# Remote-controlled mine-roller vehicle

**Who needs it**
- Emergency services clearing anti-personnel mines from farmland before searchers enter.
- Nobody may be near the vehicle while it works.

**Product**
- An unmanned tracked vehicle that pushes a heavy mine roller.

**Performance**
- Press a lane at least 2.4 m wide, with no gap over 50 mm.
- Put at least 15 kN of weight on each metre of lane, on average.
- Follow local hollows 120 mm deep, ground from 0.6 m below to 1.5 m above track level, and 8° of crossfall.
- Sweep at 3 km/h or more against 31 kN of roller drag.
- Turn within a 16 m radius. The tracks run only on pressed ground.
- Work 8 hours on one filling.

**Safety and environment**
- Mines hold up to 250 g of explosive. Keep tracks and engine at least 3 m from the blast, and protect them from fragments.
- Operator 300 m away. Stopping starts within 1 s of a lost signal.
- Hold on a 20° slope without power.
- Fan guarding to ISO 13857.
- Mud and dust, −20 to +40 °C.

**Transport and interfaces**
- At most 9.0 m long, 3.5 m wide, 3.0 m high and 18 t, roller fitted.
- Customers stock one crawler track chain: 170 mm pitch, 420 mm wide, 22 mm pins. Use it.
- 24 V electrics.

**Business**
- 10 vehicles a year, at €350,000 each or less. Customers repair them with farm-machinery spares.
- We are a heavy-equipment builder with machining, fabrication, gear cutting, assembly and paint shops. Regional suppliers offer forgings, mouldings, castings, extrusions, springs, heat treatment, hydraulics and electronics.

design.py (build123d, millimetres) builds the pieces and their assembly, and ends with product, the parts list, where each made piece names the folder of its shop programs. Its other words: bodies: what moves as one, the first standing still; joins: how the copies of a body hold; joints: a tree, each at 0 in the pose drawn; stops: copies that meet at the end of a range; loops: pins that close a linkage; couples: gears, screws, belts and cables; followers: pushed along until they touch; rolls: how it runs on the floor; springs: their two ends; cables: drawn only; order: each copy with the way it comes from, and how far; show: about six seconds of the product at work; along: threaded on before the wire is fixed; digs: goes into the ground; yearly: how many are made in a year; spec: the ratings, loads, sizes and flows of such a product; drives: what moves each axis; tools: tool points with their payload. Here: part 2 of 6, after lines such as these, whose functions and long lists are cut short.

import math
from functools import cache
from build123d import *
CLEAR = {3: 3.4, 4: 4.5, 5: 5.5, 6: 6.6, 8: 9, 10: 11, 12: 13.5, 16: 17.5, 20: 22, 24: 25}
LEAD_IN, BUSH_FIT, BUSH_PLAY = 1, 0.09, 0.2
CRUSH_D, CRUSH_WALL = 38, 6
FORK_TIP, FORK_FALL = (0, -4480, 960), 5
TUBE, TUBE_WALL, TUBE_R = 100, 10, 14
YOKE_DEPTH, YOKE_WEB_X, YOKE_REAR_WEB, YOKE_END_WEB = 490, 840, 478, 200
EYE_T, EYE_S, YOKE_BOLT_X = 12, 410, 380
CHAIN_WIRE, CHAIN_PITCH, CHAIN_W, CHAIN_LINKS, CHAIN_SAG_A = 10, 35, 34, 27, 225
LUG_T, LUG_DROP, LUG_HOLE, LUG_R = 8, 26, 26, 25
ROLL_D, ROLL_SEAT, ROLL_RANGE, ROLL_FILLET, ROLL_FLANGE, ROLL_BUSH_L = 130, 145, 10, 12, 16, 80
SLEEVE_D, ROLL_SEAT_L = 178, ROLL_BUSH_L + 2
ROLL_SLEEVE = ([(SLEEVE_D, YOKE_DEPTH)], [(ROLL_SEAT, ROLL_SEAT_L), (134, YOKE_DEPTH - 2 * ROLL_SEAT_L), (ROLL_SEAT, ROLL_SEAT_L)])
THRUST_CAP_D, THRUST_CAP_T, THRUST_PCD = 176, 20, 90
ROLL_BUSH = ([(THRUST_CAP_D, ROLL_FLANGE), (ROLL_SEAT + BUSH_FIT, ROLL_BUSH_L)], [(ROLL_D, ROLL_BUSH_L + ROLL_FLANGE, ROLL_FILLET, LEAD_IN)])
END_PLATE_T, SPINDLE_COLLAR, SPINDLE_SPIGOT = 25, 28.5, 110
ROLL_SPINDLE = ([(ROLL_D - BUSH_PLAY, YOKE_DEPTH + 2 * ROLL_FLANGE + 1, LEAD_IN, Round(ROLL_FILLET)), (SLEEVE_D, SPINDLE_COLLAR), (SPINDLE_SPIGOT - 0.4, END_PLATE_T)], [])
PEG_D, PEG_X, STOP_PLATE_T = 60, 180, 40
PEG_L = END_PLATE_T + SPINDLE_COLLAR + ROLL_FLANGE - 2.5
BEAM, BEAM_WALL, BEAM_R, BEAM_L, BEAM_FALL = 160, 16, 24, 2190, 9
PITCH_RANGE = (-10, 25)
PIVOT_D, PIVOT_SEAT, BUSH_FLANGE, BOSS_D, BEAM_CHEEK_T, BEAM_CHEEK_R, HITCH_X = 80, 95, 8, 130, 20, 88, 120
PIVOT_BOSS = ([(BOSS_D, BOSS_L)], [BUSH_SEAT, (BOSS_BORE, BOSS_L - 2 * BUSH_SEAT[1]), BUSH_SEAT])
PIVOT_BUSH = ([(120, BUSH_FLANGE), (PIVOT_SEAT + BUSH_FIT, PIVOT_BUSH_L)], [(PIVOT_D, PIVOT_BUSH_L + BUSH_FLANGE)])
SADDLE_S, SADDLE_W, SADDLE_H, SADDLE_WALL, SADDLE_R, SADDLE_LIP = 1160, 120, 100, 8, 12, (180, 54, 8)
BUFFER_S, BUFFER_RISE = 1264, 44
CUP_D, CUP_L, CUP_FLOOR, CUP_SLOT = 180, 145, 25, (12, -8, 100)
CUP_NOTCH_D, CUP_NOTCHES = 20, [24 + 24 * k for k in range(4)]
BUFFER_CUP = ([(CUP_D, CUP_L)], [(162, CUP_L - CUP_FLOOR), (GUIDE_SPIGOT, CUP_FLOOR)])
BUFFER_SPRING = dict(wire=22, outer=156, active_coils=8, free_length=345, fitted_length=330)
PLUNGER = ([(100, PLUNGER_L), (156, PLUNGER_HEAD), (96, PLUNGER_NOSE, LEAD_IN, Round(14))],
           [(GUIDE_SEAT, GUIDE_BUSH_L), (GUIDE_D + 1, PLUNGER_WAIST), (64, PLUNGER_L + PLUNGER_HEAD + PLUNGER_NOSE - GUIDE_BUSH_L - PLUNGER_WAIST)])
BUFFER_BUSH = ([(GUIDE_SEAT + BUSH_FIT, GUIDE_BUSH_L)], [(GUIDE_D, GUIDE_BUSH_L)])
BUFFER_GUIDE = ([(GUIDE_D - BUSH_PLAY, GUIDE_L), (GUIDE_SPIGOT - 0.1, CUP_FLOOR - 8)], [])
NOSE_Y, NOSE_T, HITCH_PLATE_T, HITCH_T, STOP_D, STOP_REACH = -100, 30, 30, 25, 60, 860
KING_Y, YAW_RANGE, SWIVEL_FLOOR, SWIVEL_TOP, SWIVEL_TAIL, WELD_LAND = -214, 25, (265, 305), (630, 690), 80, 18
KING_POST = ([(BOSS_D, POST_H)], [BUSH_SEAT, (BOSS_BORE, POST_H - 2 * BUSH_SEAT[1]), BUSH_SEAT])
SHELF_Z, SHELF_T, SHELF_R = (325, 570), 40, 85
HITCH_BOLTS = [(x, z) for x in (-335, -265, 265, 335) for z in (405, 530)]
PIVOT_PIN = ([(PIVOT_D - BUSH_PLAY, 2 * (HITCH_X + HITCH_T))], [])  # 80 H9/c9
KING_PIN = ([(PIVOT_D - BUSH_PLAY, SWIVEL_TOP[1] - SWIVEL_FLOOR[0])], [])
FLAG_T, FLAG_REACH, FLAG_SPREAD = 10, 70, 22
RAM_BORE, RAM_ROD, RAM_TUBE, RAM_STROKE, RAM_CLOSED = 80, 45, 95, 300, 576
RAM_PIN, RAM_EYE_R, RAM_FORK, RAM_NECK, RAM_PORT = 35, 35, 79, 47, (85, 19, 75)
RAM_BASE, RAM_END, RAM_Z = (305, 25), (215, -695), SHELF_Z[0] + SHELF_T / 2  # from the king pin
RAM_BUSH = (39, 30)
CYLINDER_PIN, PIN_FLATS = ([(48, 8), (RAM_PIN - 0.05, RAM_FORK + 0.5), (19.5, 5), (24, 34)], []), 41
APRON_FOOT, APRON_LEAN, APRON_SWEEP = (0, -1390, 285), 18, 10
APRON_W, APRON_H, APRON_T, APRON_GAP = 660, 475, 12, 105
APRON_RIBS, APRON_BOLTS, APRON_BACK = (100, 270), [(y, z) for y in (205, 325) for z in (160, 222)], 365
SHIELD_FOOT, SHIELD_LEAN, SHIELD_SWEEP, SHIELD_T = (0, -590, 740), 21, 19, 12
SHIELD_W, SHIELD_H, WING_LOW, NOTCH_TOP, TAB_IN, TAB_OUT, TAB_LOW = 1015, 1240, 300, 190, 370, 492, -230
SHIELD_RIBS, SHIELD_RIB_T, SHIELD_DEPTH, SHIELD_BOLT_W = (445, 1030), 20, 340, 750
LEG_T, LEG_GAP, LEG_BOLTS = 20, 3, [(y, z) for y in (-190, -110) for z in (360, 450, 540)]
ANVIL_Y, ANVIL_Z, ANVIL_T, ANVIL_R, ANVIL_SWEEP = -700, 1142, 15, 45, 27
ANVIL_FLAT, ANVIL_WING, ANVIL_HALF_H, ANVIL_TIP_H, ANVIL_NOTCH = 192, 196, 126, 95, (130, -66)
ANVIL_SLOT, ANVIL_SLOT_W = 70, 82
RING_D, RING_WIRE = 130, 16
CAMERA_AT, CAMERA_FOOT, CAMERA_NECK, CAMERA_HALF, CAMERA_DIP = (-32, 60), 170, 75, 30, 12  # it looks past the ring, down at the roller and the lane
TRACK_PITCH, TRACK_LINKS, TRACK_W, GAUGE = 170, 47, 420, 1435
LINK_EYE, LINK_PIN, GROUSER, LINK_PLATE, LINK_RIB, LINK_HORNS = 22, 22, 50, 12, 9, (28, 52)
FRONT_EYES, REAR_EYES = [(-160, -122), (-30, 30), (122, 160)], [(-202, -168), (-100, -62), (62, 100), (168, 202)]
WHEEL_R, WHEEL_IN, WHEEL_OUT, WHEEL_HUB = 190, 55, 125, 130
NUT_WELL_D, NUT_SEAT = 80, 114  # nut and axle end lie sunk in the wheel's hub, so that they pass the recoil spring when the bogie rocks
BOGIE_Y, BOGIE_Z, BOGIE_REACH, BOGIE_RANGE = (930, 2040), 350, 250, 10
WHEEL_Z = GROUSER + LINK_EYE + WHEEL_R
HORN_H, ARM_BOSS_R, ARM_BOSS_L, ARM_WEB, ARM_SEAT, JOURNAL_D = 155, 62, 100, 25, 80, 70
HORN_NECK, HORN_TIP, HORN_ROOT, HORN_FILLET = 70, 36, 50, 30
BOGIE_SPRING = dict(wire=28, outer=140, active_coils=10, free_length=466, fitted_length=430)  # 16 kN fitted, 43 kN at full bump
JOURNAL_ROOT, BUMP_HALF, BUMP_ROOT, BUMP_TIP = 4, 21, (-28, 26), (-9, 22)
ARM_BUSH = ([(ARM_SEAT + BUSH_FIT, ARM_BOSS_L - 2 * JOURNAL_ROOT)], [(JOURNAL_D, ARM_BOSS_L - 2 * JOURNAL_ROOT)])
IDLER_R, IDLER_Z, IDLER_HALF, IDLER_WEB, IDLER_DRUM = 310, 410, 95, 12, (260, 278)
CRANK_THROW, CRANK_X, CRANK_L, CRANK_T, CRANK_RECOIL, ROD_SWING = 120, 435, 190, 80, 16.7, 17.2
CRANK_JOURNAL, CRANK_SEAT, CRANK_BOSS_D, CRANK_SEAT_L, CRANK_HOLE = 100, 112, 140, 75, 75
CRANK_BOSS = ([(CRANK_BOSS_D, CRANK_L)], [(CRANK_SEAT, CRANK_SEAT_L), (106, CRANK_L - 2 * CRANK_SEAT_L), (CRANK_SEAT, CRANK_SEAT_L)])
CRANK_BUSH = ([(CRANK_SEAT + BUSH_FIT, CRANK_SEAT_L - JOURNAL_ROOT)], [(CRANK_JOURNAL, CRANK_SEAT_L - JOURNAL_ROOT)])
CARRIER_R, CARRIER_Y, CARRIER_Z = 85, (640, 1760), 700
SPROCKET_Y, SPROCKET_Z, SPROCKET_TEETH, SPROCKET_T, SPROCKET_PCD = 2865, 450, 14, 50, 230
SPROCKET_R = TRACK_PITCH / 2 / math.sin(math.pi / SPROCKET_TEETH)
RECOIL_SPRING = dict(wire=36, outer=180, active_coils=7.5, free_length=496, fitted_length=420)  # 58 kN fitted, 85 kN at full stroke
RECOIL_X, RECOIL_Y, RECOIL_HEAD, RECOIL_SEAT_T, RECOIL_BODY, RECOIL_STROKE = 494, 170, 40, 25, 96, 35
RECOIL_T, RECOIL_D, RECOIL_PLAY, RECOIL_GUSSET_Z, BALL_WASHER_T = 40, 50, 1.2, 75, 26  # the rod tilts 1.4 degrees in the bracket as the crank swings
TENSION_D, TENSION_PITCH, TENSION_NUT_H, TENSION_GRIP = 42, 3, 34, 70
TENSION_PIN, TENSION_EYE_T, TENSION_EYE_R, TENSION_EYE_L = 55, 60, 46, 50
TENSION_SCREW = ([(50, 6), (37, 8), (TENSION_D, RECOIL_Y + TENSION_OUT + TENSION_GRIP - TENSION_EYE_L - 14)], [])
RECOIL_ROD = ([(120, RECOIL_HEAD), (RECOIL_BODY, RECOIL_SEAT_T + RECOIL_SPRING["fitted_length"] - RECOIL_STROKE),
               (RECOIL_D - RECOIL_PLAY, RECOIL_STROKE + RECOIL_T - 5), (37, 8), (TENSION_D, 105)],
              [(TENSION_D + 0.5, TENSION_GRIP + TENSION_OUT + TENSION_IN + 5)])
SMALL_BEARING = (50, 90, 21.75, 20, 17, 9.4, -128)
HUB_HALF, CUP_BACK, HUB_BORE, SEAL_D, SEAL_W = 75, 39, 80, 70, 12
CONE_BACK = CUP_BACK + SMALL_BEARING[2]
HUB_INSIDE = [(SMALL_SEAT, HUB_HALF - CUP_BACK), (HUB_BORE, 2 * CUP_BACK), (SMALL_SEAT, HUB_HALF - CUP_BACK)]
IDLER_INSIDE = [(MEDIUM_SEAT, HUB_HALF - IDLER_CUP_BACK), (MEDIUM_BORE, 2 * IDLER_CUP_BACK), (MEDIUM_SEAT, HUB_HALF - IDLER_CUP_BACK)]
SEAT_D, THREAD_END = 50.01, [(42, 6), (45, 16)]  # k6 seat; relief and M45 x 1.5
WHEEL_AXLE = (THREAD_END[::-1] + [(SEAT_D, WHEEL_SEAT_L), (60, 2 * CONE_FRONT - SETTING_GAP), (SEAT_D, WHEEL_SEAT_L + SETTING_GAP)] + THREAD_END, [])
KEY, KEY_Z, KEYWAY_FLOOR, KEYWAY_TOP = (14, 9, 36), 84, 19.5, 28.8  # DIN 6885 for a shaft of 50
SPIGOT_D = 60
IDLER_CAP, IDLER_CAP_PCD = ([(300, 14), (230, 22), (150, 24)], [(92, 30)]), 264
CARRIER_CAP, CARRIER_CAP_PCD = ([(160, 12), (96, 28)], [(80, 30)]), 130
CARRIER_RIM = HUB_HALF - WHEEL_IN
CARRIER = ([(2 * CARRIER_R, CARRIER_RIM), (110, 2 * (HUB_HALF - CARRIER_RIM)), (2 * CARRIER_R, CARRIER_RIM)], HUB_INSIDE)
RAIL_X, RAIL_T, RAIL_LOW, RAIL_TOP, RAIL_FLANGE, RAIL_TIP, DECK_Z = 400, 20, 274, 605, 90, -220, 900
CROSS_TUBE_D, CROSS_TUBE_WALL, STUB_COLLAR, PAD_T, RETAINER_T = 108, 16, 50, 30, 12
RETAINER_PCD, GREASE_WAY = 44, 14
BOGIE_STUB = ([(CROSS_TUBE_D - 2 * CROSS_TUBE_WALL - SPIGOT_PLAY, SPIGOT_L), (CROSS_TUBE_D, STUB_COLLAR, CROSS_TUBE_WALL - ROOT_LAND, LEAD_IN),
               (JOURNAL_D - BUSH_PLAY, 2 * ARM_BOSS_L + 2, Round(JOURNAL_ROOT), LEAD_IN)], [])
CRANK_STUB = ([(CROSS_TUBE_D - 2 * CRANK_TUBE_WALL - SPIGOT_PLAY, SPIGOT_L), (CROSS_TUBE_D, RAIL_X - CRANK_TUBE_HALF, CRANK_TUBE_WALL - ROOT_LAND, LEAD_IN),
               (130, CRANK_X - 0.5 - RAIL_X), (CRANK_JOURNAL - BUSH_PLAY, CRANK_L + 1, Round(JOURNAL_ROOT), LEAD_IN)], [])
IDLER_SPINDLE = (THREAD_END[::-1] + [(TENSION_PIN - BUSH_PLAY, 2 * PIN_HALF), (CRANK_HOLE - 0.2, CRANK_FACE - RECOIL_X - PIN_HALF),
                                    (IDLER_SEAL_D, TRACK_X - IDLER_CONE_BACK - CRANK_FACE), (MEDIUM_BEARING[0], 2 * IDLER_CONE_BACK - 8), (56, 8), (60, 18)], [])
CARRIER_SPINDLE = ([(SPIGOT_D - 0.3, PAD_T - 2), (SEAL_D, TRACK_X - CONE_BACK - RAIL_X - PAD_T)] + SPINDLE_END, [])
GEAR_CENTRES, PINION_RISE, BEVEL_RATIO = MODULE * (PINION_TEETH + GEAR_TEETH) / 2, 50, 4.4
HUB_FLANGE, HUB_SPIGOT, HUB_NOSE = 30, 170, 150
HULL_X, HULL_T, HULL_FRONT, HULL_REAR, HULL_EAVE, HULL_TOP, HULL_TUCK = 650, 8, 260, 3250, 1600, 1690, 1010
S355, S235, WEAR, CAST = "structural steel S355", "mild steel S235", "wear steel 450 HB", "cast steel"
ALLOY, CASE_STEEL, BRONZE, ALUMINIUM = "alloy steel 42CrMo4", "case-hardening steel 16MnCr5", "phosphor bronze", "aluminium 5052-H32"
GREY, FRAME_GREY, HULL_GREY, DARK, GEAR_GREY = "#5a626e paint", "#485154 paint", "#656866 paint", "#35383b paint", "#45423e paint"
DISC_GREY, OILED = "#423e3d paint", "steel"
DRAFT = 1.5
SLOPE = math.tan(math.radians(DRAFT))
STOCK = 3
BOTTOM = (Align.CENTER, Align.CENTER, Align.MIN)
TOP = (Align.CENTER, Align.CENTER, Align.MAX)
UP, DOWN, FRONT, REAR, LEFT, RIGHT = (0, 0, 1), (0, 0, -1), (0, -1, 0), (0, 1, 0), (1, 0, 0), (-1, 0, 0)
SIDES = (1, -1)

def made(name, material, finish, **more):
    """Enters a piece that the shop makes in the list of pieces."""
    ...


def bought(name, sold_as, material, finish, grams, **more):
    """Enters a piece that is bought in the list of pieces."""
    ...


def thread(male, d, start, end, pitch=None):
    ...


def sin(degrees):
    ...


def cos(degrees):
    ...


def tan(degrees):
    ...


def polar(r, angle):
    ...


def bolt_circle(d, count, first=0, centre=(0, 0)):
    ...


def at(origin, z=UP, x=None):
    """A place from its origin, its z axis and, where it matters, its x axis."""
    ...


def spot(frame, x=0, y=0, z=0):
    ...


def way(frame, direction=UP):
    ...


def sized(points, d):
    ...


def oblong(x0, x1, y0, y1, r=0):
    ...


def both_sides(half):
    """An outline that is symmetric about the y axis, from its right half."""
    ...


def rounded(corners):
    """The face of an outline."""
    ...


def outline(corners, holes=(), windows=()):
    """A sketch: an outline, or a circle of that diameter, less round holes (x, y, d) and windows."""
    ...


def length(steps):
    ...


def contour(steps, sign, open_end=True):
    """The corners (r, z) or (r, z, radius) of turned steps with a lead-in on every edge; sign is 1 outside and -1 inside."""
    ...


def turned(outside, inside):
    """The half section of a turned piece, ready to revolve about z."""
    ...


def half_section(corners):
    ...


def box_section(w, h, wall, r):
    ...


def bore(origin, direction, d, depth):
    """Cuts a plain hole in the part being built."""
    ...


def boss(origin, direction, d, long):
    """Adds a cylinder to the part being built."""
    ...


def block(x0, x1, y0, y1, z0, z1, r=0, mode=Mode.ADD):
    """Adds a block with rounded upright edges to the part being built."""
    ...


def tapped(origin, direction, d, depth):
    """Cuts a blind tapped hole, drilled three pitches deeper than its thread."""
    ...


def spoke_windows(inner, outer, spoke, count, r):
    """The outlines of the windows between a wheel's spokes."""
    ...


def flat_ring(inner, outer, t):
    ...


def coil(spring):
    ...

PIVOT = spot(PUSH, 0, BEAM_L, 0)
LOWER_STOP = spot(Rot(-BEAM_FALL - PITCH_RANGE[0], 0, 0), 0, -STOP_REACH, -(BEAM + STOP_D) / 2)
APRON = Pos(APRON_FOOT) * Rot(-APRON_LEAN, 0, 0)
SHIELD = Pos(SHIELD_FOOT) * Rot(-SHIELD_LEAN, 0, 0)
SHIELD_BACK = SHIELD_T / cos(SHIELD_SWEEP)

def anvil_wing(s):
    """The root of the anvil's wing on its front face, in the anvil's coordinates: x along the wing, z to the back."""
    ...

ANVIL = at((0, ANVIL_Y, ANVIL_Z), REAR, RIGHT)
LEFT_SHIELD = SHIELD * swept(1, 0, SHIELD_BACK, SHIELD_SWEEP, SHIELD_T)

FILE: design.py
@made("Roll stop plate", S355, FRAME_GREY)
def make_roll_stop_plate():
    """A peg of the push beam swings in its window."""
    high, wide = PEG_X * sin(ROLL_RANGE) + PEG_D / 2, PEG_D / 2 + 5
    with BuildPart() as part:
        extrude(outline(oblong(-72, 72, -84, 84, 20), windows=[oblong(-wide, wide, -high, high, 20)]), STOP_PLATE_T)
    return part.part


@made("Yoke spacer", S355, FRAME_GREY)
def make_yoke_spacer():
    """Stands between the yoke's plates round a tie bolt"""
    return flat_ring(CRUSH_D - 2 * CRUSH_WALL, CRUSH_D, TUBE)


@made("Lifting eye", S355, FRAME_GREY)
def make_lifting_eye():
    with BuildPart() as part:
        extrude(outline([(-68, 0), (68, 0), (0, 128, 38)], [(0, 45, 44)]), EYE_T)
    return part.part


@made("Chain lug", S355, FRAME_GREY)
def make_chain_lug():
    with BuildPart() as part:
        with BuildSketch():
            Circle(LUG_R)
            Rectangle(2 * LUG_R, LUG_DROP, align=(Align.CENTER, Align.MIN))
            Circle(LUG_HOLE / 2, mode=Mode.SUBTRACT)
        extrude(amount=LUG_T)
    return part.part


CHAIN_ANGLES = [-90] + [math.degrees(math.atan((k - CHAIN_LINKS // 2) * CHAIN_PITCH / CHAIN_SAG_A)) for k in range(1, CHAIN_LINKS - 1)] + [90]
CHAIN_X = sum(CHAIN_PITCH * cos(a) for a in CHAIN_ANGLES) / 2


@bought("Chain", "link chain DIN 764 10 x 35, 27 links with a connecting link at each end", "steel", "blackened steel", 2000)
def make_chain():
    with BuildPart() as link:
        with BuildSketch():
            SlotOverall(CHAIN_PITCH + 2 * CHAIN_WIRE, CHAIN_W)
            SlotOverall(CHAIN_PITCH - 1, CHAIN_W - 2 * CHAIN_WIRE, mode=Mode.SUBTRACT)
        extrude(amount=CHAIN_WIRE / 2, both=True)
        chamfer(link.edges().group_by(Axis.Z)[0] + link.edges().group_by(Axis.Z)[-1], 0.29 * CHAIN_WIRE)
    places, x, y = [], -CHAIN_X, 0
    for k, a in enumerate(CHAIN_ANGLES):
        places.append(Pos(x, y) * Rot(0, 0, a) * Pos(CHAIN_PITCH / 2, 0) * Rot(90 * ((k + 1) % 2) + 90, 0, 0))
        x, y = x + CHAIN_PITCH * cos(a), y + CHAIN_PITCH * sin(a)
    with BuildPart() as part:
        with Locations(*places):
            add(link.part)
    return part.part


@made("Roll sleeve", S355, FRAME_GREY)
def make_roll_sleeve():
    """Its seats, like those of the pivot boss, the king post and the crank bosses, are bored after welding."""
    with BuildPart() as part:
        revolve(turned(*ROLL_SLEEVE), Axis.Z)
        bore((0, 0, YOKE_DEPTH / 2), LEFT, 10, SLEEVE_D)  # M10 x 1 for the grease nipple
    return part.part


@made("Roll bush", BRONZE, "bronze")
def make_roll_bush():
    with BuildPart() as part:
        revolve(turned(*ROLL_BUSH), Axis.Z)
    return part.part


@made("Roll spindle", ALLOY, FRAME_GREY)
def make_roll_spindle():
    with BuildPart() as part:
        revolve(turned(*ROLL_SPINDLE), Axis.Z)
        for x, y in bolt_circle(THRUST_PCD, 3):
            tapped((x, y, 0), UP, 16, 30)
    return part.part


@made("Thrust cap", S355, FRAME_GREY)
def make_thrust_cap():
    with BuildPart() as part:
        extrude(outline(THRUST_CAP_D, sized(bolt_circle(THRUST_PCD, 3), CLEAR[16])), THRUST_CAP_T)
    return part.part


# ======================================================================== Push beam and buffer
@made("Beam end plate", S355, FRAME_GREY)
def make_beam_end_plate():
    corners = both_sides([(100, -105, 20), (PEG_X + 62, -62, 20), (PEG_X + 62, 62, 20), (100, 105, 20)])
    with BuildPart() as part:
        extrude(outline(corners, [(0, 0, SPINDLE_SPIGOT)] + [(s * PEG_X, 0, PEG_D + 0.4) for s in SIDES]), END_PLATE_T)
    return part.part


@made("Roll stop", S355, FRAME_GREY)
def make_roll_stop():
    with BuildPart() as part:
        Cylinder(PEG_D / 2, PEG_L, align=BOTTOM)
    return part.part


BEAM_TUBE_L = BEAM_L - BOSS_D / 2 - 10


@made("Push beam", S355, FRAME_GREY)
def make_push_beam():
    kink = BEAM_FALL - FORK_FALL
    with BuildPart() as part:
        extrude(Pos(0, 0, -20) * box_section(BEAM, BEAM, BEAM_WALL, BEAM_R), BEAM_TUBE_L + 20)
        split(bisect_by=Plane((0, 0, 0), z_dir=(sin(kink), 0, cos(kink))))
    return part.part


@made("Beam cheek", S355, FRAME_GREY)
def make_beam_cheek():
    r = BEAM_CHEEK_R
    with BuildPart() as part:
        extrude(outline([(-420, -42, 10), (-60, -r, 100), (r, -r, r - 1), (r, r, r - 1), (-60, r, 100), (-420, 42, 10)], [(0, 0, BOSS_D + 0.4)]), BEAM_CHEEK_T)
    return part.part


def greased_boss(steps):
    with BuildPart() as part:
        revolve(turned(*steps), Axis.Z)
        bore((0, 0, length(steps[0]) / 2), LEFT, 10, BOSS_D)  # M10 x 1 for the grease nipple
    return part.part


@made("Pivot boss", S355, FRAME_GREY)
def make_pivot_boss():
    return greased_boss(PIVOT_BOSS)


@made("Pivot bush", BRONZE, "bronze")
def make_pivot_bush():
    with BuildPart() as part:
        revolve(turned(*PIVOT_BUSH), Axis.Z)
    return part.part


KEEPER_BOLTS = [(0, FLAG_SPREAD), (0, -FLAG_SPREAD), (-FLAG_REACH, 0)]


def kept_pin(steps):
    with BuildPart() as part:
        revolve(turned(*steps), Axis.Z)
        for x, y in KEEPER_BOLTS[:2]:
            tapped((x, y, 0), UP, 10, 20)
    return part.part


@made("Pivot pin", ALLOY, "ground steel")
def make_pivot_pin():
    return kept_pin(PIVOT_PIN)


@made("Pin keeper", S355, FRAME_GREY)
def make_pin_keeper():
    a = PIVOT_D / 2 + 10
    with BuildPart() as part:
        extrude(outline(oblong(-FLAG_REACH - 22, a, -a, a, 20), sized(KEEPER_BOLTS, CLEAR[10])), FLAG_T)
    return part.part


@made("Buffer saddle", S355, FRAME_GREY)
def make_buffer_saddle():
    with BuildPart() as part:
        extrude(box_section(SADDLE_H, SADDLE_W, SADDLE_WALL, SADDLE_R), 2 * (BUFFER_S - SADDLE_S))
        split(bisect_by=Plane((0, 0, BUFFER_S - SADDLE_S), z_dir=(sin(BUFFER_RISE), 0, cos(BUFFER_RISE))), keep=Keep.BOTTOM)
    return part.part


@made("Saddle lip", S355, GREY)
def make_saddle_lip():
    wide, long, t = SADDLE_LIP
    with BuildPart() as part:
        extrude(outline(oblong(-wide / 2, wide / 2, -10, long - 10, 6)), t)
    return part.part


@made("Buffer cup", S355, GREY)
def make_buffer_cup():
    wide, low, high = CUP_SLOT
    with BuildPart() as part:
        revolve(turned(*BUFFER_CUP), Axis.Z)
        with BuildSketch(Plane.YZ.offset(CUP_D / 2)):  # lets the soil out
            with Locations((0, (low + high) / 2)):
                SlotOverall(high - low, wide, rotation=90)
        extrude(amount=-15, mode=Mode.SUBTRACT)
        for z in CUP_NOTCHES:
            bore((CUP_D / 2, 0, z), RIGHT, CUP_NOTCH_D, 15)
    return part.part


@made("Buffer spring", "spring steel", GREY)
def make_buffer_spring():
    return coil(BUFFER_SPRING)


@made("Buffer plunger", S355, GREY)
def make_buffer_plunger():
    """Its rounded nose meets the anvil's face 37 off the axis, a quarter of the length of its bush."""
    with BuildPart() as part:
        revolve(turned(*PLUNGER), Axis.Z)
    return part.part


@made("Buffer bush", BRONZE, "bronze")
def make_buffer_bush():
    with BuildPart() as part:
        revolve(turned(*BUFFER_BUSH), Axis.Z)
    return part.part


@made("Buffer guide", S355, OILED)
def make_buffer_guide():
    with BuildPart() as part:
        revolve(turned(*BUFFER_GUIDE), Axis.Z)
        tapped((0, 0, 0), UP, 20, 36)
    return part.part


# ======================================================================== Hitch, steering and aprons
def from_pivot(y, z):
    """A point of the aprons' frame, seen from the pitch pivot."""
    p = spot(APRON, 0, y, z) - PIVOT
    return p.Y, p.Z


CLAMP_HOLE = 8  # pieces are screwed to the mill's table through these
KING_CLAMPING, SHELF_CLAMPING = [(x, y) for x in (-70, 70) for y in (-90, 20)], [(x, 55) for x in (-240, -130, 130, 240)]


@made("Hitch plate", S355, DARK)
def make_hitch_plate():
    a = RAIL_X - RAIL_T - 10
    with BuildPart() as part:
        extrude(outline(oblong(-a, a, SWIVEL_FLOOR[1] + 5, SWIVEL_TOP[0] - 5, 20), sized(HITCH_BOLTS, CLEAR[24])), HITCH_PLATE_T)
    return part.part


def shelf_edge(x):
    """The shelves' front edges are swept back so that the swivel's cheeks lie on them at full lock."""
    return x, x * tan(YAW_RANGE) - SHELF_R / cos(YAW_RANGE)


def hitch_shelf(end, holes=()):
    corners = both_sides([(*shelf_edge(0), SHELF_R), *end, (end[-1][0], NOSE_Y - HITCH_PLATE_T - KING_Y)])
    with BuildPart() as part:
        extrude(outline(corners, [(0, 0, BOSS_D + 0.4), *holes]), SHELF_T)
    return part.part


@made("Upper shelf", S355, DARK)
def make_upper_shelf():
    return hitch_shelf([shelf_edge(RAM_BASE[0] + RAM_EYE_R)])


RAM_SEATS = [(s * RAM_BASE[0], RAM_BASE[1], RAM_BUSH[0]) for s in SIDES]


@made("Lower shelf", S355, DARK)
def make_lower_shelf():
    """Its ears take the cylinders' forks."""
    (x, y), r = RAM_BASE, RAM_EYE_R
    return hitch_shelf([(*shelf_edge(x - r), 3), (x - r, y - r, r - 1), (x + r, y - r, r - 1)], RAM_SEATS + sized(SHELF_CLAMPING, CLAMP_HOLE))


@made("King post", S355, DARK)
def make_king_post():
    return greased_boss(KING_POST)


@made("King pin", ALLOY, "ground steel")
def make_king_pin():
    return kept_pin(KING_PIN)


ARM_ROOT = (-58, 120)
SWIVEL_FRONT = RAM_END[1] + ARM_ROOT[0]


@made("Swivel floor", S355, DARK)
def make_swivel_floor():
    """Ties the cheeks together from the king pin to the steering arms; soil falls through its window."""
    corners = both_sides([(HITCH_X, SWIVEL_FRONT), (HITCH_X, SWIVEL_TAIL, 100)])
    with BuildPart() as part:
        extrude(outline(corners, [(0, 0, PIVOT_D)] + sized(KING_CLAMPING, CLAMP_HOLE), [oblong(-70, 70, SWIVEL_FRONT + 130, -200, 50)]), SWIVEL_FLOOR[1] - SWIVEL_FLOOR[0])
    return part.part


SWIVEL_TOP_T, STOP_SLOPE = SWIVEL_TOP[1] - SWIVEL_TOP[0], BEAM_FALL + PITCH_RANGE[1]
UPPER_STOP_Y = PIVOT.Y - KING_Y + (BEAM / 2 - (sum(SWIVEL_TOP) / 2 - PIVOT.Z) * cos(STOP_SLOPE)) / sin(STOP_SLOPE)


@made("Swivel top", S355, DARK)
def make_swivel_top():
    """A wide flat bar that holds the king pin's top; its bevelled end is the upper pitch stop, on which the beam lies flat."""
    t = SWIVEL_TOP_T / 2
    side = [(UPPER_STOP_Y + t / tan(STOP_SLOPE), -t), (SWIVEL_TAIL, -t), (SWIVEL_TAIL, t), (UPPER_STOP_Y - t / tan(STOP_SLOPE), t)]
    with BuildPart() as part:
        extrude(Plane.YZ * rounded(side), HITCH_X, both=True)
        for x, y, d in [(0, 0, PIVOT_D)] + sized(KING_CLAMPING, CLAMP_HOLE):
            bore((x, y, t), DOWN, d, 2 * t)
        tapped((0, -FLAG_REACH, t), DOWN, 10, 20)
    return part.part


@made("Hitch cheek", S355, DARK)
def make_hitch_cheek():
    """A side of the swivel; its nose round the pitch pivot swings between the shelves."""
    back, low, high, r = KING_Y - SHELF_R - PIVOT.Y, SWIVEL_FLOOR[0] + WELD_LAND - PIVOT.Z, SWIVEL_TOP[1] - WELD_LAND - PIVOT.Z, BEAM_CHEEK_R
    corners = [(back, low), (back, -74), (r, -36, 60), (r, 36, 60), (back, 74), (back, high), (-240, high, 100),
               (*from_pivot(70, 330), 40), (from_pivot(70, 20)[0], low - 30, 30), (KING_Y + SWIVEL_FRONT - PIVOT.Y, low)]
    holes = [(0, 0, PIVOT_D), (-FLAG_REACH, 0, 10), (LOWER_STOP.Y, LOWER_STOP.Z, STOP_D + 0.4)] + [(*from_pivot(*p), 16) for p in APRON_BOLTS]
    with BuildPart() as part:
        extrude(outline(corners, holes), HITCH_T)
    return part.part


@made("Steering arm", S355, DARK)
def make_steering_arm():
    root, r, (front, rear) = HITCH_X + HITCH_T - RAM_END[0], RAM_EYE_R, ARM_ROOT
    corners = [(root, front), (r, 8 - r, 28), (r, r, r - 1), (-r - 7, r, 8), (root + 14, rear), (root, rear)]
    with BuildPart() as part:
        extrude(outline(corners, [(0, 0, RAM_BUSH[0])]), SHELF_T)
    return part.part


RAM_NAME = "hydraulic cylinder 80/45 x 300, fork ends for 35 mm pins, 180 bar, both G 1/2 ports at the base; one of the pair with a magnetic stroke sensor 24 V, output 0.5 to 4.5 V"
RAM_FLOOR, RAM_PISTON, RAM_MOUTH = RAM_NECK + 36, 64, RAM_CLOSED - RAM_NECK - 12


def cylinder_fork(x, toward):
    """Adds a fork on an upright pin to the part being built."""
    boss((x, 0, -RAM_FORK / 2), UP, 2 * RAM_EYE_R, RAM_FORK)
    block(*sorted((x, x + toward * RAM_NECK)), -28, 28, -RAM_FORK / 2, RAM_FORK / 2)
    with Locations((x, 0, 0)):
        Box(2 * RAM_EYE_R + 3, 2 * RAM_EYE_R + 3, SHELF_T + 1, mode=Mode.SUBTRACT)
        Cylinder(RAM_PIN / 2 + 0.05, RAM_FORK, mode=Mode.SUBTRACT)


@bought("Cylinder barrel", RAM_NAME, "steel", DARK, 13500)
def make_cylinder_barrel():
    """The rod points along +x. The port at -y opens behind the piston; a pipe leads from the one at +y to the rod's side."""
    (x, y, z), end = RAM_PORT, RAM_FLOOR + RAM_PISTON + RAM_STROKE
    with BuildPart() as part:
        boss((RAM_NECK, 0, 0), LEFT, RAM_TUBE, RAM_MOUTH - RAM_NECK)
        chamfer(part.edges().filter_by(GeomType.CIRCLE), 2)
        cylinder_fork(0, 1)
        block(x - 18, x + 18, -y - 17, y + 17, 0, z, 4)
        block(end - 14, end + 14, y - 14, y + 14, 0, z - 3, 4)
        boss((x, y, z - 15), LEFT, 16, end - x)
        bore((RAM_FLOOR, 0, 0), LEFT, RAM_BORE, end - RAM_FLOOR)
        bore((end, 0, 0), LEFT, RAM_ROD + 0.1, RAM_MOUTH - end)
    return part.part


@bought("Cylinder rod", RAM_NAME, "steel", "chrome", 8700)
def make_cylinder_rod():
    with BuildPart() as part:
        boss((RAM_FLOOR, 0, 0), LEFT, RAM_BORE - 0.1, RAM_PISTON)
        boss((RAM_FLOOR, 0, 0), LEFT, RAM_ROD, RAM_CLOSED - RAM_NECK - RAM_FLOOR)
        cylinder_fork(RAM_CLOSED, -1)
    return part.part


SENSOR_X, SENSOR_Y = RAM_FLOOR + 30, -RAM_TUBE / 2 - 8


@bought("Sensor barrel", RAM_NAME, "steel", DARK, 13900)
def make_sensor_barrel():
    """The left cylinder comes with the stroke sensor banded to its barrel."""
    with BuildPart() as part:
        block(SENSOR_X, SENSOR_X + RAM_STROKE + 10, SENSOR_Y - 8, SENSOR_Y + 10, -11, 11)
        for x in (SENSOR_X + 30, SENSOR_X + RAM_STROKE - 32):
            boss((x, 0, 0), LEFT, RAM_TUBE + 2, 12)
        bore((SENSOR_X, 0, 0), LEFT, RAM_TUBE - 2, RAM_CLOSED)
        add(make_cylinder_barrel())
    return part.part


@made("Cylinder pin", ALLOY, "ground steel", threads=[thread(True, 24, (0, 0, length(CYLINDER_PIN[0])), (0, 0, length(CYLINDER_PIN[0][:-1])))])
def make_cylinder_pin():
    with BuildPart() as part:
        revolve(turned(*CYLINDER_PIN), Axis.Z)
        for s in SIDES:  # spanner flats
            block(*sorted((s * PIN_FLATS / 2, s * 30)), -30, 30, 0, CYLINDER_PIN[0][0][1], mode=Mode.SUBTRACT)
    return part.part


@bought("Cylinder bush", "wrapped composite bush 35 x 39 x 30", "steel", "bronze", 52)
def make_cylinder_bush():
    return flat_ring(RAM_PIN, *RAM_BUSH)


@made("Pitch stop", S355, DARK)
def make_pitch_stop():
    with BuildPart() as part:
        Cylinder(STOP_D / 2, 2 * (HITCH_X + HITCH_T - 8))
    return part.part


@made("Apron", WEAR, "#49515a paint")
def make_apron():
    with BuildPart() as part:
        extrude(outline(oblong(0, APRON_W, 0, APRON_H, 45)), APRON_T)
    return part.part


APRON_PAD_X = HITCH_X + HITCH_T


@made("Apron rib", S355, DARK)
def make_apron_rib():
    root = APRON_PAD_X + APRON_T
    front = [(x, APRON_T + (x - APRON_GAP) * tan(APRON_SWEEP)) for x in (root, 680)]
    with BuildPart() as part:
        extrude(outline(front + [(680, front[1][1] + 40, 10), (root + 40, APRON_BACK - 15, 10), (root, APRON_BACK - 15)]), APRON_T)
    return part.part


@made("Apron pad", S355, DARK)
def make_apron_pad():
    with BuildPart() as part:
        extrude(outline(oblong(90, APRON_BACK, APRON_RIBS[0] - 15, APRON_RIBS[1] + APRON_T + 15, 10), sized(APRON_BOLTS, CLEAR[16])), APRON_T)
    return part.part


# ======================================================================== Shield
@made("Shield half", WEAR, GREY)
def make_shield_half():
    corners = [(0, 0), (TAB_IN, 0, 6), (TAB_IN, TAB_LOW, 20), (TAB_OUT, TAB_LOW, 20), (TAB_OUT, NOTCH_TOP, 70), (SHIELD_W, WING_LOW, 15), (SHIELD_W, SHIELD_H, 10), (0, SHIELD_H)]
    with BuildPart() as part:
        extrude(outline(corners, [(SHIELD_BOLT_W, SHIELD_RIBS[0] + SHIELD_RIB_T / 2, CLEAR[10])]), SHIELD_T)
    return part.part


@made("Shield rib", S355, GREY)
def make_shield_rib():
    tip = 820
    with BuildPart() as part:
        extrude(outline(both_sides([(0, SHIELD_BACK), (tip, SHIELD_BACK + tip * tan(SHIELD_SWEEP)), (tip, SHIELD_DEPTH, 15)]),
                        windows=[both_sides([(0, 110, 60), (400, 250, 20)])]), SHIELD_RIB_T)
        for s in SIDES:
            tapped((s * SHIELD_BOLT_W * cos(SHIELD_SWEEP), SHIELD_BACK + SHIELD_BOLT_W * sin(SHIELD_SWEEP), SHIELD_RIB_T / 2), (-s * sin(SHIELD_SWEEP), cos(SHIELD_SWEEP), 0), 10, 18)
    return part.part


@made("Shield leg", S355, GREY)
def make_shield_leg():
    low, high, back = (spot(SHIELD, 0, y, z) for y, z in ((SHIELD_DEPTH, 110), (SHIELD_DEPTH, 1100), (SHIELD_DEPTH + 80, 1100)))
    corners = [(low.Y, low.Z), (high.Y, high.Z), (back.Y, back.Z, 20), (back.Y, 800, 100), (-80, 620, 60), (-80, 320, 15), (low.Y, 320, 15)]
    with BuildPart() as part:
        extrude(outline(corners, sized(LEG_BOLTS, CLEAR[16])), LEG_T)
    return part.part


@made("Leg shim", S235, GREY)
def make_leg_shim():
    """Fills the gap between leg and rail; it is cut from the sheet that the gap asks for"""
    (y0, z0), (y1, z1) = min(LEG_BOLTS), max(LEG_BOLTS)
    with BuildPart() as part:
        extrude(outline(oblong(y0 - 28, y1 + 28, z0 - 35, z1 + 35, 10), sized(LEG_BOLTS, CLEAR[16])), LEG_GAP)
    return part.part


@made("Buffer anvil", WEAR, "#3b3e41 paint")
def make_buffer_anvil():
    (notch_x, notch_y), h, a = ANVIL_NOTCH, ANVIL_HALF_H, ANVIL_T / 2 + 0.2
    with BuildPart() as part:
        extrude(outline(both_sides([(notch_x, notch_y, 20), (notch_x, -h), (ANVIL_FLAT, -h), (ANVIL_FLAT, h)]), windows=[oblong(-a, a, -ANVIL_SLOT / 2, ANVIL_SLOT / 2)]), ANVIL_T)
        for s in SIDES:
            edge = at((s * ANVIL_FLAT, 0, 0), LEFT) * rounded(oblong(-h, h, 0, ANVIL_T))
            revolve(edge, Axis((s * ANVIL_FLAT, 0, ANVIL_R + ANVIL_T), (0, -s, 0)), ANVIL_SWEEP)
            wing = outline([(0, -h), (s * ANVIL_WING, -ANVIL_TIP_H, 20), (s * ANVIL_WING, ANVIL_TIP_H, 20), (0, h)],
                           windows=[oblong(s * ANVIL_SLOT_W - a, s * ANVIL_SLOT_W + a, -ANVIL_SLOT / 2, ANVIL_SLOT / 2)])
            extrude(anvil_wing(s) * wing, ANVIL_T)
    return part.part


def anvil_rib_place(s):
    """The rib behind the anvil's middle (s = 0) or a wing: x runs back from the anvil's face, y up."""
    return ANVIL * (anvil_wing(s) * Pos(s * ANVIL_SLOT_W, 0, 0) if s else Pos()) * at((ANVIL_T / 2, 0, 0), RIGHT, UP)


def anvil_rib(s, low, high, rise):
    """A rib with a tab for the anvil's slot; its rear edge lies on the shield."""
    place, face, normal = anvil_rib_place(s), spot(LEFT_SHIELD, 0, 0, SHIELD_T), way(LEFT_SHIELD)

    def reach(y):
        return min((face - spot(place, 0, y, z)).dot(normal) / way(place, LEFT).dot(normal) for z in ((0, ANVIL_T) if s else (ANVIL_T / 2 + SHIELD_T * sin(SHIELD_SWEEP),)))

    tab = ANVIL_SLOT / 2 - 0.2
    with BuildPart() as part:
        extrude(outline([(6, -tab), (ANVIL_T, -tab), (ANVIL_T, low), (reach(low - rise), low - rise), (reach(high + rise), high + rise), (ANVIL_T, high), (ANVIL_T, tab), (6, tab)]), ANVIL_T)
    return part.part


@made("Anvil centre rib", S355, GREY)
def make_anvil_centre_rib():
    return anvil_rib(0, -55, 115, 32)

@made("Anvil wing rib", S355, GREY)
def make_anvil_wing_rib():
    return anvil_rib(-1, -100, 90, 20)


@bought("Shield ring", "forged round lashing ring 16 x 114", "steel", DARK, 640)
def make_shield_ring():
    with BuildPart() as part:
        Torus(RING_D / 2, RING_WIRE / 2)
    return part.part


CAMERA_BEND = SHIELD_LEAN + CAMERA_DIP
CAMERA_HEAD = Pos(CAMERA_FOOT / 2, 0, 2 * HULL_T) * Rot(0, -CAMERA_BEND, 0) * Pos(0, 0, -2 * HULL_T)


@made("Camera bracket", S355, DARK)
def make_camera_bracket():
    """A strip that rises behind the shield along x; its head is bent forward."""
    a, b = CAMERA_FOOT / 2, CAMERA_HALF
    head = outline([(0, -b), (CAMERA_NECK + b, -b, 25), (CAMERA_NECK + b, b, 25), (0, b)], [(CAMERA_NECK, 0, 16)])
    with BuildPart() as part:
        extrude(outline(oblong(-a, a, -b, b)), HULL_T)
        revolve(at((a, 0, 0), LEFT) * rounded(oblong(-b, b, 0, HULL_T)), Axis((a, 0, 2 * HULL_T), FRONT), CAMERA_BEND)
        extrude(CAMERA_HEAD * head, HULL_T)
    return part.part


# ======================================================================== Tracks
def track_line(sag):
    """The line of the track pins as (y, z), from the rear of the sprocket over its top forward, round the idler and back."""
    idler_r = math.hypot(IDLER_R + LINK_EYE, TRACK_PITCH / 2)
    top, reach = CARRIER_Z + CARRIER_R + LINK_EYE, TRACK_PITCH + 20
    upper = [(CARRIER_Y[1] + reach, top), (CARRIER_Y[0] - reach, top)]
    lower = [(BOGIE_Y[0] - BOGIE_REACH - reach, GROUSER), (BOGIE_Y[1] + BOGIE_REACH + reach, GROUSER)]

    def wrap(y, z, r, come, go):
        a, b = (math.degrees(math.atan2(p[1] - z, p[0] - y) + s * math.acos(r / math.dist(p, (y, z)))) for p, s in ((come, 1), (go, -1)))
        return [(y + r * cos(t), z + r * sin(t)) for t in (a + (b - a) % 360 * k / 180 for k in range(181))]

    span = CARRIER_Y[1] - CARRIER_Y[0] - 2 * reach
    slack = [(CARRIER_Y[1] - reach - span * k / 20, top - sag * sin(9 * k)) for k in range(21)]
    rear = wrap(SPROCKET_Y, SPROCKET_Z, SPROCKET_R, lower[1], upper[0])
    return rear[90:] + upper[:1] + slack + upper[1:] + wrap(0, IDLER_Z, idler_r, upper[1], lower[0]) + lower + rear[:140]


def pins_along(line):
    pins, k = [line[0]], 0
    while len(pins) <= TRACK_LINKS:
        while math.dist(line[k + 1], pins[-1]) < TRACK_PITCH:
            k += 1
        (ay, az), (by, bz), (py, pz) = line[k], line[k + 1], pins[-1]
        long = math.dist(line[k], line[k + 1])
        uy, uz = (by - ay) / long, (bz - az) / long
        t = (py - ay) * uy + (pz - az) * uz + math.sqrt(TRACK_PITCH ** 2 - ((py - ay) * uz - (pz - az) * uy) ** 2)
        pins.append((ay + t * uy, az + t * uz))
    return pins


@cache
def track_pins():
    """The pins of the closed track: its slack hangs between the carrier rollers."""
    low, high = 0, 150
    for _ in range(24):
        pins = pins_along(track_line((low + high) / 2))
        low, high = ((low + high) / 2, high) if pins[-1][1] > pins[0][1] else (low, (low + high) / 2)
    return pins[:-1]


def sprocket_clock():
    """The angle of the first track pin about the sprocket."""
    y, z = track_pins()[0]
    return math.degrees(math.atan2(z - SPROCKET_Z, y - SPROCKET_Y))


def track_link():
    """One cast link with its pin: x along the pitch, y toward the ground, z across."""
    half, end = TRACK_W / 2, TRACK_PITCH - 13
    front = [(32, -half + 6), (32, -164), (9, -164)]
    for a, b in REAR_EYES[1:3]:
        front += [(9, a - 8), (28, a - 3), (28, b + 3), (9, b + 8)]
    front += [(9, 164), (32, 164), (32, half - 6), (80, half), (end, half - 6)]
    rear = []
    for a, b in FRONT_EYES[::-1]:
        rear += [(end, b + 7), (end - 17, b + 3), (end - 17, a - 3), (end, a - 7)]
    plan = rounded(front + rear + [(end, 6 - half), (80, -half)])
    flat = at((0, 0, 0), REAR, LEFT)
    with BuildSketch() as pocket:
        add(plan)
        offset(amount=-LINK_RIB, kind=Kind.INTERSECTION)
    with BuildPart() as link:
        extrude(flat * Pos(0, 0, -LINK_EYE) * plan, LINK_EYE + GROUSER)
        extrude(flat * Pos(0, 0, LINK_PLATE - LINK_EYE) * pocket.sketch, LINK_EYE + GROUSER, dir=REAR, mode=Mode.SUBTRACT)
        extrude(rounded([(42, GROUSER), (42, 60), (TRACK_PITCH, 60), (TRACK_PITCH, 30), (128, 30), (105, 6), (66, 6)]), half, both=True, mode=Mode.SUBTRACT)
        block(18, 124, -LINK_EYE, GROUSER, -LINK_HORNS[0], LINK_HORNS[0], mode=Mode.SUBTRACT)  # the sprocket's window
        for x, eyes in ((0, FRONT_EYES), (TRACK_PITCH, REAR_EYES)):
            for a, b in eyes:
                boss((x, 0, a), UP, 2 * LINK_EYE - 1, b - a)
        for s in SIDES:
            extrude(Pos(0, 0, s * LINK_HORNS[0]) * rounded([(45, -LINK_EYE), (65, -48), (105, -48), (125, -LINK_EYE)]), s * (LINK_HORNS[1] - LINK_HORNS[0]))  # guide horns
        boss((0, 0, -half - 4), UP, LINK_PIN, TRACK_W + 8)
        for s in SIDES:
            boss((0, 0, s * (half - 4)), (0, 0, s), 34, 10)
    return link.part


@bought("Track", "crawler track chain, 47 cast manganese steel links with pins, pitch 170, width 420", "steel", "#5b4f45 paint", 590000)
def make_track():
    pins = track_pins()[::-1]
    with BuildPart() as part:
        with Locations(*[Location((*a, 0), (0, 0, math.degrees(math.atan2(b[1] - a[1], b[0] - a[0])))) for a, b in zip(pins, pins[1:] + pins[:1])]):
            add(track_link())
    return part.part


@made("Sprocket", WEAR, GEAR_GREY)
def make_sprocket():
    """A track pin lies on +x; each tooth enters the window behind its driving eye."""
    step, root = 360 / SPROCKET_TEETH, SPROCKET_R - 33
    tooth = [(root, -17.4, 8), (SPROCKET_R, -16.2, 30), (SPROCKET_R + 24, -13.2, 8), (SPROCKET_R + 24, -6.8, 8), (SPROCKET_R, -3.3, 30), (root, -2.9, 8)]
    corners = [(*polar(r, step * k + a), blend) for k in range(SPROCKET_TEETH) for r, a, blend in tooth]
    holes = [(0, 0, HUB_SPIGOT)] + sized(bolt_circle(SPROCKET_PCD, 8, 180 - PINION_RISE - sprocket_clock()), CLEAR[20])
    with BuildPart() as part:
        extrude(outline(corners, holes, spoke_windows(180, 295, 65, 7, 22)), SPROCKET_T)
    return part.part


# ======================================================================== Bogies, idlers and carrier rollers
WHEEL_PARTING, WHEEL_NOSE, CORE_R = 100, 78, 34
ARM_CLAMPING, IDLER_CLAMPING = [(100, -53), (160, -85), (150, 20), (205, 10), (228, -14)], bolt_circle(430, 6, 30)


def wheel_casting(section, parting, windows):
    """A spoked wheel, drafted both ways from its parting."""
    with BuildPart() as part:
        revolve(half_section(section), Axis.Z)
        for s in SIDES:
            extrude([Pos(0, 0, parting) * rounded(window) for window in windows], s * 20, taper=-2 * DRAFT, mode=Mode.SUBTRACT)
    return part.part


def tread(r, low, parting, high, edge=3):
    a, b = (r - abs(z - parting) * SLOPE for z in (low, high))
    return [(a - edge, low), (a, low + edge), (r, parting), (b, high - edge), (b - edge, high)]


def road_wheel_casting():
    p, nose, face, rim = WHEEL_PARTING, CONE_BACK - STOCK, WHEEL_HUB + STOCK, WHEEL_R - 20
    section = [(20, p), (21.5, nose), (39, nose), (40, 80, 3), (50, 80, 2), (51, p - 10, 5), (rim, p - 10, 6), (rim + 3, WHEEL_IN),
               *tread(WHEEL_R, WHEEL_IN, p, WHEEL_OUT), (rim + 2, WHEEL_OUT), (rim, p + 10, 6), (51, p + 10, 6), (49, face), (21.5, face)]
    return wheel_casting(section, p, spoke_windows(72, 158, 34, 6, 12))


@made("Road wheel", CAST, GEAR_GREY)
def make_road_wheel():
    r, well, c = SMALL_BEARING[0] / 2, NUT_WELL_D / 2, LEAD_IN
    cuts = [(0, 0), (45, 0), (45, WHEEL_NOSE), (SEAL_D / 2, WHEEL_NOSE), (SEAL_D / 2, CONE_BACK + c), (SEAL_D / 2 - c, CONE_BACK), (r + c, CONE_BACK), (r, CONE_BACK + c),
            (r, NUT_SEAT - c), (r + c, NUT_SEAT), (well, NUT_SEAT), (well, WHEEL_HUB - c), (well + c, WHEEL_HUB), (60, WHEEL_HUB), (60, 150), (0, 150)]
    with BuildPart() as part:
        add(road_wheel_casting())
        revolve(half_section(cuts), Axis.Z, mode=Mode.SUBTRACT)
        block(0, KEYWAY_TOP, -KEY[0] / 2, KEY[0] / 2, 0, WHEEL_HUB, mode=Mode.SUBTRACT)
    return part.part


def m45(start, end):
    return thread(True, 45, (0, 0, start), (0, 0, end), 1.5)


def end_thread(steps, pitch=1.5):
    return thread(True, steps[-1][0], (0, 0, length(steps)), (0, 0, length(steps[:-1])), pitch)


def key_outline():
    with BuildSketch() as face:
        SlotOverall(KEY[2], KEY[0], rotation=90)
    return face.sketch


@bought("Wheel key", "parallel key DIN 6885 A 14 x 9 x 36", "steel", "steel", 33)
def make_wheel_key():
    with BuildPart() as part:
        extrude(key_outline(), KEY[1])
    return part.part


KEYWAYS = [length(WHEEL_AXLE[0]) / 2 + s * KEY_Z for s in SIDES]


@made("Wheel axle", ALLOY, OILED, threads=[m45(0, THREAD_END[1][1]), end_thread(WHEEL_AXLE[0])])
def make_wheel_axle():
    with BuildPart() as part:
        revolve(turned(*WHEEL_AXLE), Axis.Z)
        for z in KEYWAYS:
            extrude(at((KEYWAY_FLOOR, 0, z), LEFT) * key_outline(), KEY[1], mode=Mode.SUBTRACT)
    return part.part


ARM_WHEEL = (BOGIE_REACH, WHEEL_Z - BOGIE_Z)
HORN_X = BOGIE_SPRING["fitted_length"] / 2


def bogie_arm_casting():
    """Parted at z = 0. The pivot boss lies on one side, so that two equal arms cross like scissors.

    Their heels meet under the pivot before the spring goes slack, and their tongues inside the spring before it goes solid.
    """
    (wx, wy), r = ARM_WHEEL, ARM_BOSS_R
    heel = [(70, -30, 20), (30, -70, 20), (*polar(70, BOGIE_RANGE / 2 - 90), 4), (*polar(112, BOGIE_RANGE / 2 - 90), 6)]
    front, tip, seat_r = HORN_X + 10, HORN_H + 25, BOGIE_SPRING["outer"] / 2
    horn = [(front + HORN_NECK, HORN_ROOT + HORN_FILLET, 60), (front + HORN_TIP, tip, 15), (front, tip, 5), (front, HORN_ROOT, HORN_FILLET)]
    web = heel + [(wx - 10, wy - 45, 20), (wx + 35, wy + 25, 20), *horn, (70, 42, 10)]
    tongue = [(HORN_X - 10, HORN_H + y) for y in BUMP_ROOT] + [((HORN_H + y) * tan(BOGIE_RANGE), HORN_H + y, 3) for y in BUMP_TIP[::-1]]
    with BuildPart() as part:
        extrude(rounded(web), ARM_WEB, taper=DRAFT)
        extrude(rounded(tongue), BUMP_HALF, taper=DRAFT)
        mirror(about=Plane.XY)
        face = HUB_HALF + STOCK
        revolve(Pos(wx, wy, 0) * half_section([(0, -face), (r, -face), (r + 2, 0), (r, face), (0, face)]), Axis((wx, wy, 0), UP))
        top = ARM_BOSS_L + 0.5 + STOCK
        revolve(half_section([(0, -STOCK), (r - 0.5, -STOCK), (r, 0), (r - 3, top), (0, top)]), Axis.Z)
        extrude(rounded(oblong(20, 120, -40, 36, 8)), WHEEL_IN - 3, taper=DRAFT)
        seat = [(0, -28), (34, -26, 4), (39, 0), (seat_r, 2.5, 3), (seat_r, 20, 5), (0, 30)]
        revolve(at((HORN_X, HORN_H, 0), LEFT) * half_section(seat), Axis((0, HORN_H, 0), LEFT))
        for x, y in ((0, 0), ARM_WHEEL):
            cored = [(0, -top), (CORE_R + top * SLOPE, -top), (CORE_R, 0), (CORE_R + top * SLOPE, top), (0, top)]
            revolve(Pos(x, y, 0) * half_section(cored), Axis((x, y, 0), UP), mode=Mode.SUBTRACT)
    return part.part


def hub_bores(x, y, inside, clamping):
    """Faces a cast hub and bores it for two taper roller bearings; the casting is clamped for this through small holes"""
    for s in SIDES:
        bore((x, y, s * HUB_HALF), (0, 0, s), 2 * ARM_BOSS_R + 10 if x else IDLER_R + 20, 2 * STOCK)
    r, waist, back = inside[0][0] / 2, inside[1][0] / 2, inside[1][1] / 2
    half = [(waist, back), (r, back), (r, HUB_HALF - LEAD_IN), (r + LEAD_IN, HUB_HALF), (0, HUB_HALF)]
    revolve(Pos(x, y, 0) * half_section(half + [(a, -z) for a, z in half[::-1]]), Axis((x, y, 0), UP), mode=Mode.SUBTRACT)
    for hole in clamping:
        bore((*hole, -ARM_WEB), UP, CLAMP_HOLE, 2 * ARM_WEB)


def bush_bore(z):
    revolve(Pos(0, 0, z) * half_section([(0, 0)] + contour([(ARM_SEAT, ARM_BOSS_L)], -1) + [(0, ARM_BOSS_L)]), Axis.Z, mode=Mode.SUBTRACT)


ARM_SPOT_D = 2 * ARM_BOSS_R + 6


@made("Bogie arm", CAST, GEAR_GREY)
def make_bogie_arm():
    with BuildPart() as part:
        add(bogie_arm_casting())
        hub_bores(*ARM_WHEEL, HUB_INSIDE, ARM_CLAMPING)
        bore((*ARM_WHEEL, 0), LEFT, 10, 2 * ARM_BOSS_R)  # M10 x 1 for the grease nipple
        bore((0, 0, 0.5), DOWN, ARM_SPOT_D, 2 * STOCK)
        bore((0, 0, 0.5 + ARM_BOSS_L), UP, ARM_SPOT_D, 2 * STOCK)
        bush_bore(0.5)
    return part.part


@made("Arm bush", BRONZE, "bronze")
def make_arm_bush():
    with BuildPart() as part:
        revolve(turned(*ARM_BUSH), Axis.Z)
    return part.part


@made("Bogie spring", "spring steel", GEAR_GREY)
def make_bogie_spring():
    return coil(BOGIE_SPRING)


def stub_axle(steps, outlets):
    """Grease passes from the nipple in the retainer to the bushes."""
    end = length(steps[0])
    with BuildPart() as part:
        revolve(turned(*steps), Axis.Z)
        for x, y in bolt_circle(RETAINER_PCD, 3, 90):
            tapped((x, y, end), DOWN, 12, 22)
        bore((0, 0, end), DOWN, GREASE_WAY, outlets[-1] + 5)
        with Locations((0, 0, end - outlets[-1] - 5)):
            Cone(0, GREASE_WAY / 2, 0.3 * GREASE_WAY, align=TOP, mode=Mode.SUBTRACT)
        for z in outlets:
            bore((0, 0, end - z), REAR, 7, JOURNAL_D)
    return part.part


@made("Bogie stub", ALLOY, GEAR_GREY)
def make_bogie_stub():
    return stub_axle(BOGIE_STUB, [ARM_BOSS_L * k for k in (0.5, 1.5)])


@made("Crank stub", ALLOY, GEAR_GREY)
def make_crank_stub():
    return stub_axle(CRANK_STUB, [CRANK_L / 2])


def retainer(d):
    with BuildPart() as part:
        extrude(outline(d, sized(bolt_circle(RETAINER_PCD, 3, 90), CLEAR[12]) + [(0, 0, 10)]), RETAINER_T)  # M10 x 1 for the grease nipple
    return part.part


@made("Retainer", S355, GEAR_GREY)
def make_retainer():
    return retainer(105)


@made("Crank retainer", S355, GEAR_GREY)
def make_crank_retainer():
    return retainer(125)


def idler_blank():
    """The idler as its pattern leaves it, without the groove that a ring core forms."""
    face, rim, core, r = HUB_HALF + STOCK, IDLER_DRUM[0], CORE_R + 5, IDLER_R + STOCK
    side = [(rim, IDLER_WEB, 8), (rim + 3, WHEEL_IN, 20), (IDLER_R - 20, IDLER_HALF, 4), (r, IDLER_HALF)]
    section = [(core, 0), (core + 2, -face), (71, -face), (75, -IDLER_WEB, 10), *[(x, -z, *blend) for x, z, *blend in side],
               (r + IDLER_HALF * SLOPE, 0), *side[::-1], (153, IDLER_WEB, 8), (150, face), (core + 2, face)]
    return wheel_casting(section, 0, spoke_windows(180, 246, 60, 6, 20))


def idler_groove(outer):
    with BuildPart() as part:
        revolve(half_section([(IDLER_DRUM[1], -WHEEL_IN, 3), (outer, -WHEEL_IN), (outer + WHEEL_IN * SLOPE, 0), (outer, WHEEL_IN), (IDLER_DRUM[1], WHEEL_IN, 3)]), Axis.Z)
    return part.part


@made("Idler", CAST, GEAR_GREY)
def make_idler():
    """Its two machined treads bear on the link plates beside the guide horns, with 180 MPa at peak pull."""
    with BuildPart() as part:
        add(idler_blank())
        add(idler_groove(IDLER_R + 10), mode=Mode.SUBTRACT)
        Cylinder(IDLER_R, 3 * IDLER_HALF, mode=Mode.INTERSECT)
        hub_bores(0, 0, IDLER_INSIDE, IDLER_CLAMPING)
        for x, y in bolt_circle(IDLER_CAP_PCD, 6):
            tapped((x, y, HUB_HALF), DOWN, 12, 22)
    return part.part


def hub_cap(steps, pcd, count, d, first=0, greased=False):
    with BuildPart() as part:
        revolve(turned(*steps), Axis.Z)
        for x, y in bolt_circle(pcd, count, first):
            bore((x, y, 0), UP, CLEAR[d], length(steps[0]))
        if greased:
            bore((0, 0, 0), UP, 10, length(steps[0]))  # M10 x 1 for the grease nipple
    return part.part


@made("Idler cap", S355, HULL_GREY)
def make_idler_cap():
    return hub_cap(IDLER_CAP, IDLER_CAP_PCD, 6, 12, greased=True)


@made("Carrier cap", S355, GEAR_GREY)
def make_carrier_cap():
    return hub_cap(CARRIER_CAP, CARRIER_CAP_PCD, 3, 10, greased=True)


@made("Carrier roller", "steel C45", GEAR_GREY)
def make_carrier_roller():
    with BuildPart() as part:
        revolve(turned(*CARRIER), Axis.Z)
        for x, y in bolt_circle(CARRIER_CAP_PCD, 3):
            bore((x, y, 2 * HUB_HALF), DOWN, 10, CARRIER_RIM)
    return part.part


@made("Carrier spindle", ALLOY, GEAR_GREY, threads=[end_thread(CARRIER_SPINDLE[0])])
def make_carrier_spindle():
    with BuildPart() as part:
        revolve(turned(*CARRIER_SPINDLE), Axis.Z)
    return part.part


@made("Carrier pad", S355, GEAR_GREY)
def make_carrier_pad():
    with BuildPart() as part:
        extrude(outline(oblong(-80, 80, -130, 90, 30), [(0, 0, SPIGOT_D)]), PAD_T)
    return part.part


@made("Idler spindle", ALLOY, GEAR_GREY, threads=[m45(0, THREAD_END[1][1]), end_thread(IDLER_SPINDLE[0], 2)])
def make_idler_spindle():
    with BuildPart() as part:
        revolve(turned(*IDLER_SPINDLE), Axis.Z)
    return part.part


@made("Idler crank", S355, GEAR_GREY)
def make_idler_crank():
    """The web between the boss, on which it sits like a saddle, and the spindle."""
    with BuildPart() as part:
        with BuildSketch():
            with Locations((0, -CRANK_THROW)):
                Circle(ARM_BOSS_R)
                Rectangle(2 * ARM_BOSS_R, CRANK_THROW - 45, align=(Align.CENTER, Align.MIN))
            Circle(CRANK_BOSS_D / 2, mode=Mode.SUBTRACT)
        extrude(amount=CRANK_T)
        bore((0, -CRANK_THROW, 0), UP, CRANK_HOLE, CRANK_T)
    return part.part


@made("Crank boss", S355, GEAR_GREY)
def make_crank_boss():
    with BuildPart() as part:
        revolve(turned(*CRANK_BOSS), Axis.Z)
    return part.part


@made("Crank bush", BRONZE, "bronze")
def make_crank_bush():
    with BuildPart() as part:
        revolve(turned(*CRANK_BUSH), Axis.Z)
    return part.part


@made("Tension eye", S355, GEAR_GREY)
def make_tension_eye():
    """Rides on the inner end of the idler's spindle."""
    r = TENSION_EYE_R
    with BuildPart() as part:
        extrude(outline([(-r, -r, r - 2), (10, -r, 30), (TENSION_EYE_L, -30), (TENSION_EYE_L, 30), (10, r, 30), (-r, r, r - 2)], [(0, 0, TENSION_PIN)]), TENSION_EYE_T)
    return part.part


@made("Tension screw", ALLOY, GEAR_GREY, threads=[end_thread(TENSION_SCREW[0], TENSION_PITCH)])
def make_tension_screw():
    """Slides in the recoil rod's bore; its nut bears on the rod's head and sets the idler against the track."""
    with BuildPart() as part:
        revolve(turned(*TENSION_SCREW), Axis.Z)
    return part.part


@bought("Tension nut", "hexagon nut ISO 8673 M42 x 3, 65 across flats", "steel", "zinc steel", 650,
        threads=[thread(False, TENSION_D, (0, 0, 0), (0, 0, TENSION_NUT_H), TENSION_PITCH)])
def make_tension_nut():
    return hexagon_nut(TENSION_D, 65, TENSION_NUT_H)


@bought("Ball washer", "spherical washer with conical seat DIN 6319 C and D for M42", "steel", "blackened steel", 600)
def make_ball_washer():
    return flat_ring(TENSION_D + 1, 78, BALL_WASHER_T)


@made("Recoil rod", ALLOY, GEAR_GREY, threads=[end_thread(RECOIL_ROD[0], TENSION_PITCH)])
def make_recoil_rod():
    """Its thread is long enough for the nut to draw the spring up from its free length."""
    with BuildPart() as part:
        revolve(turned(*RECOIL_ROD), Axis.Z)
    return part.part


@made("Recoil seat", S355, GEAR_GREY)
def make_recoil_seat():
    return flat_ring(RECOIL_BODY + 1, RECOIL_SPRING["outer"], RECOIL_SEAT_T)


@made("Recoil spring", "spring steel", GEAR_GREY)
def make_recoil_spring():
    return coil(RECOIL_SPRING)
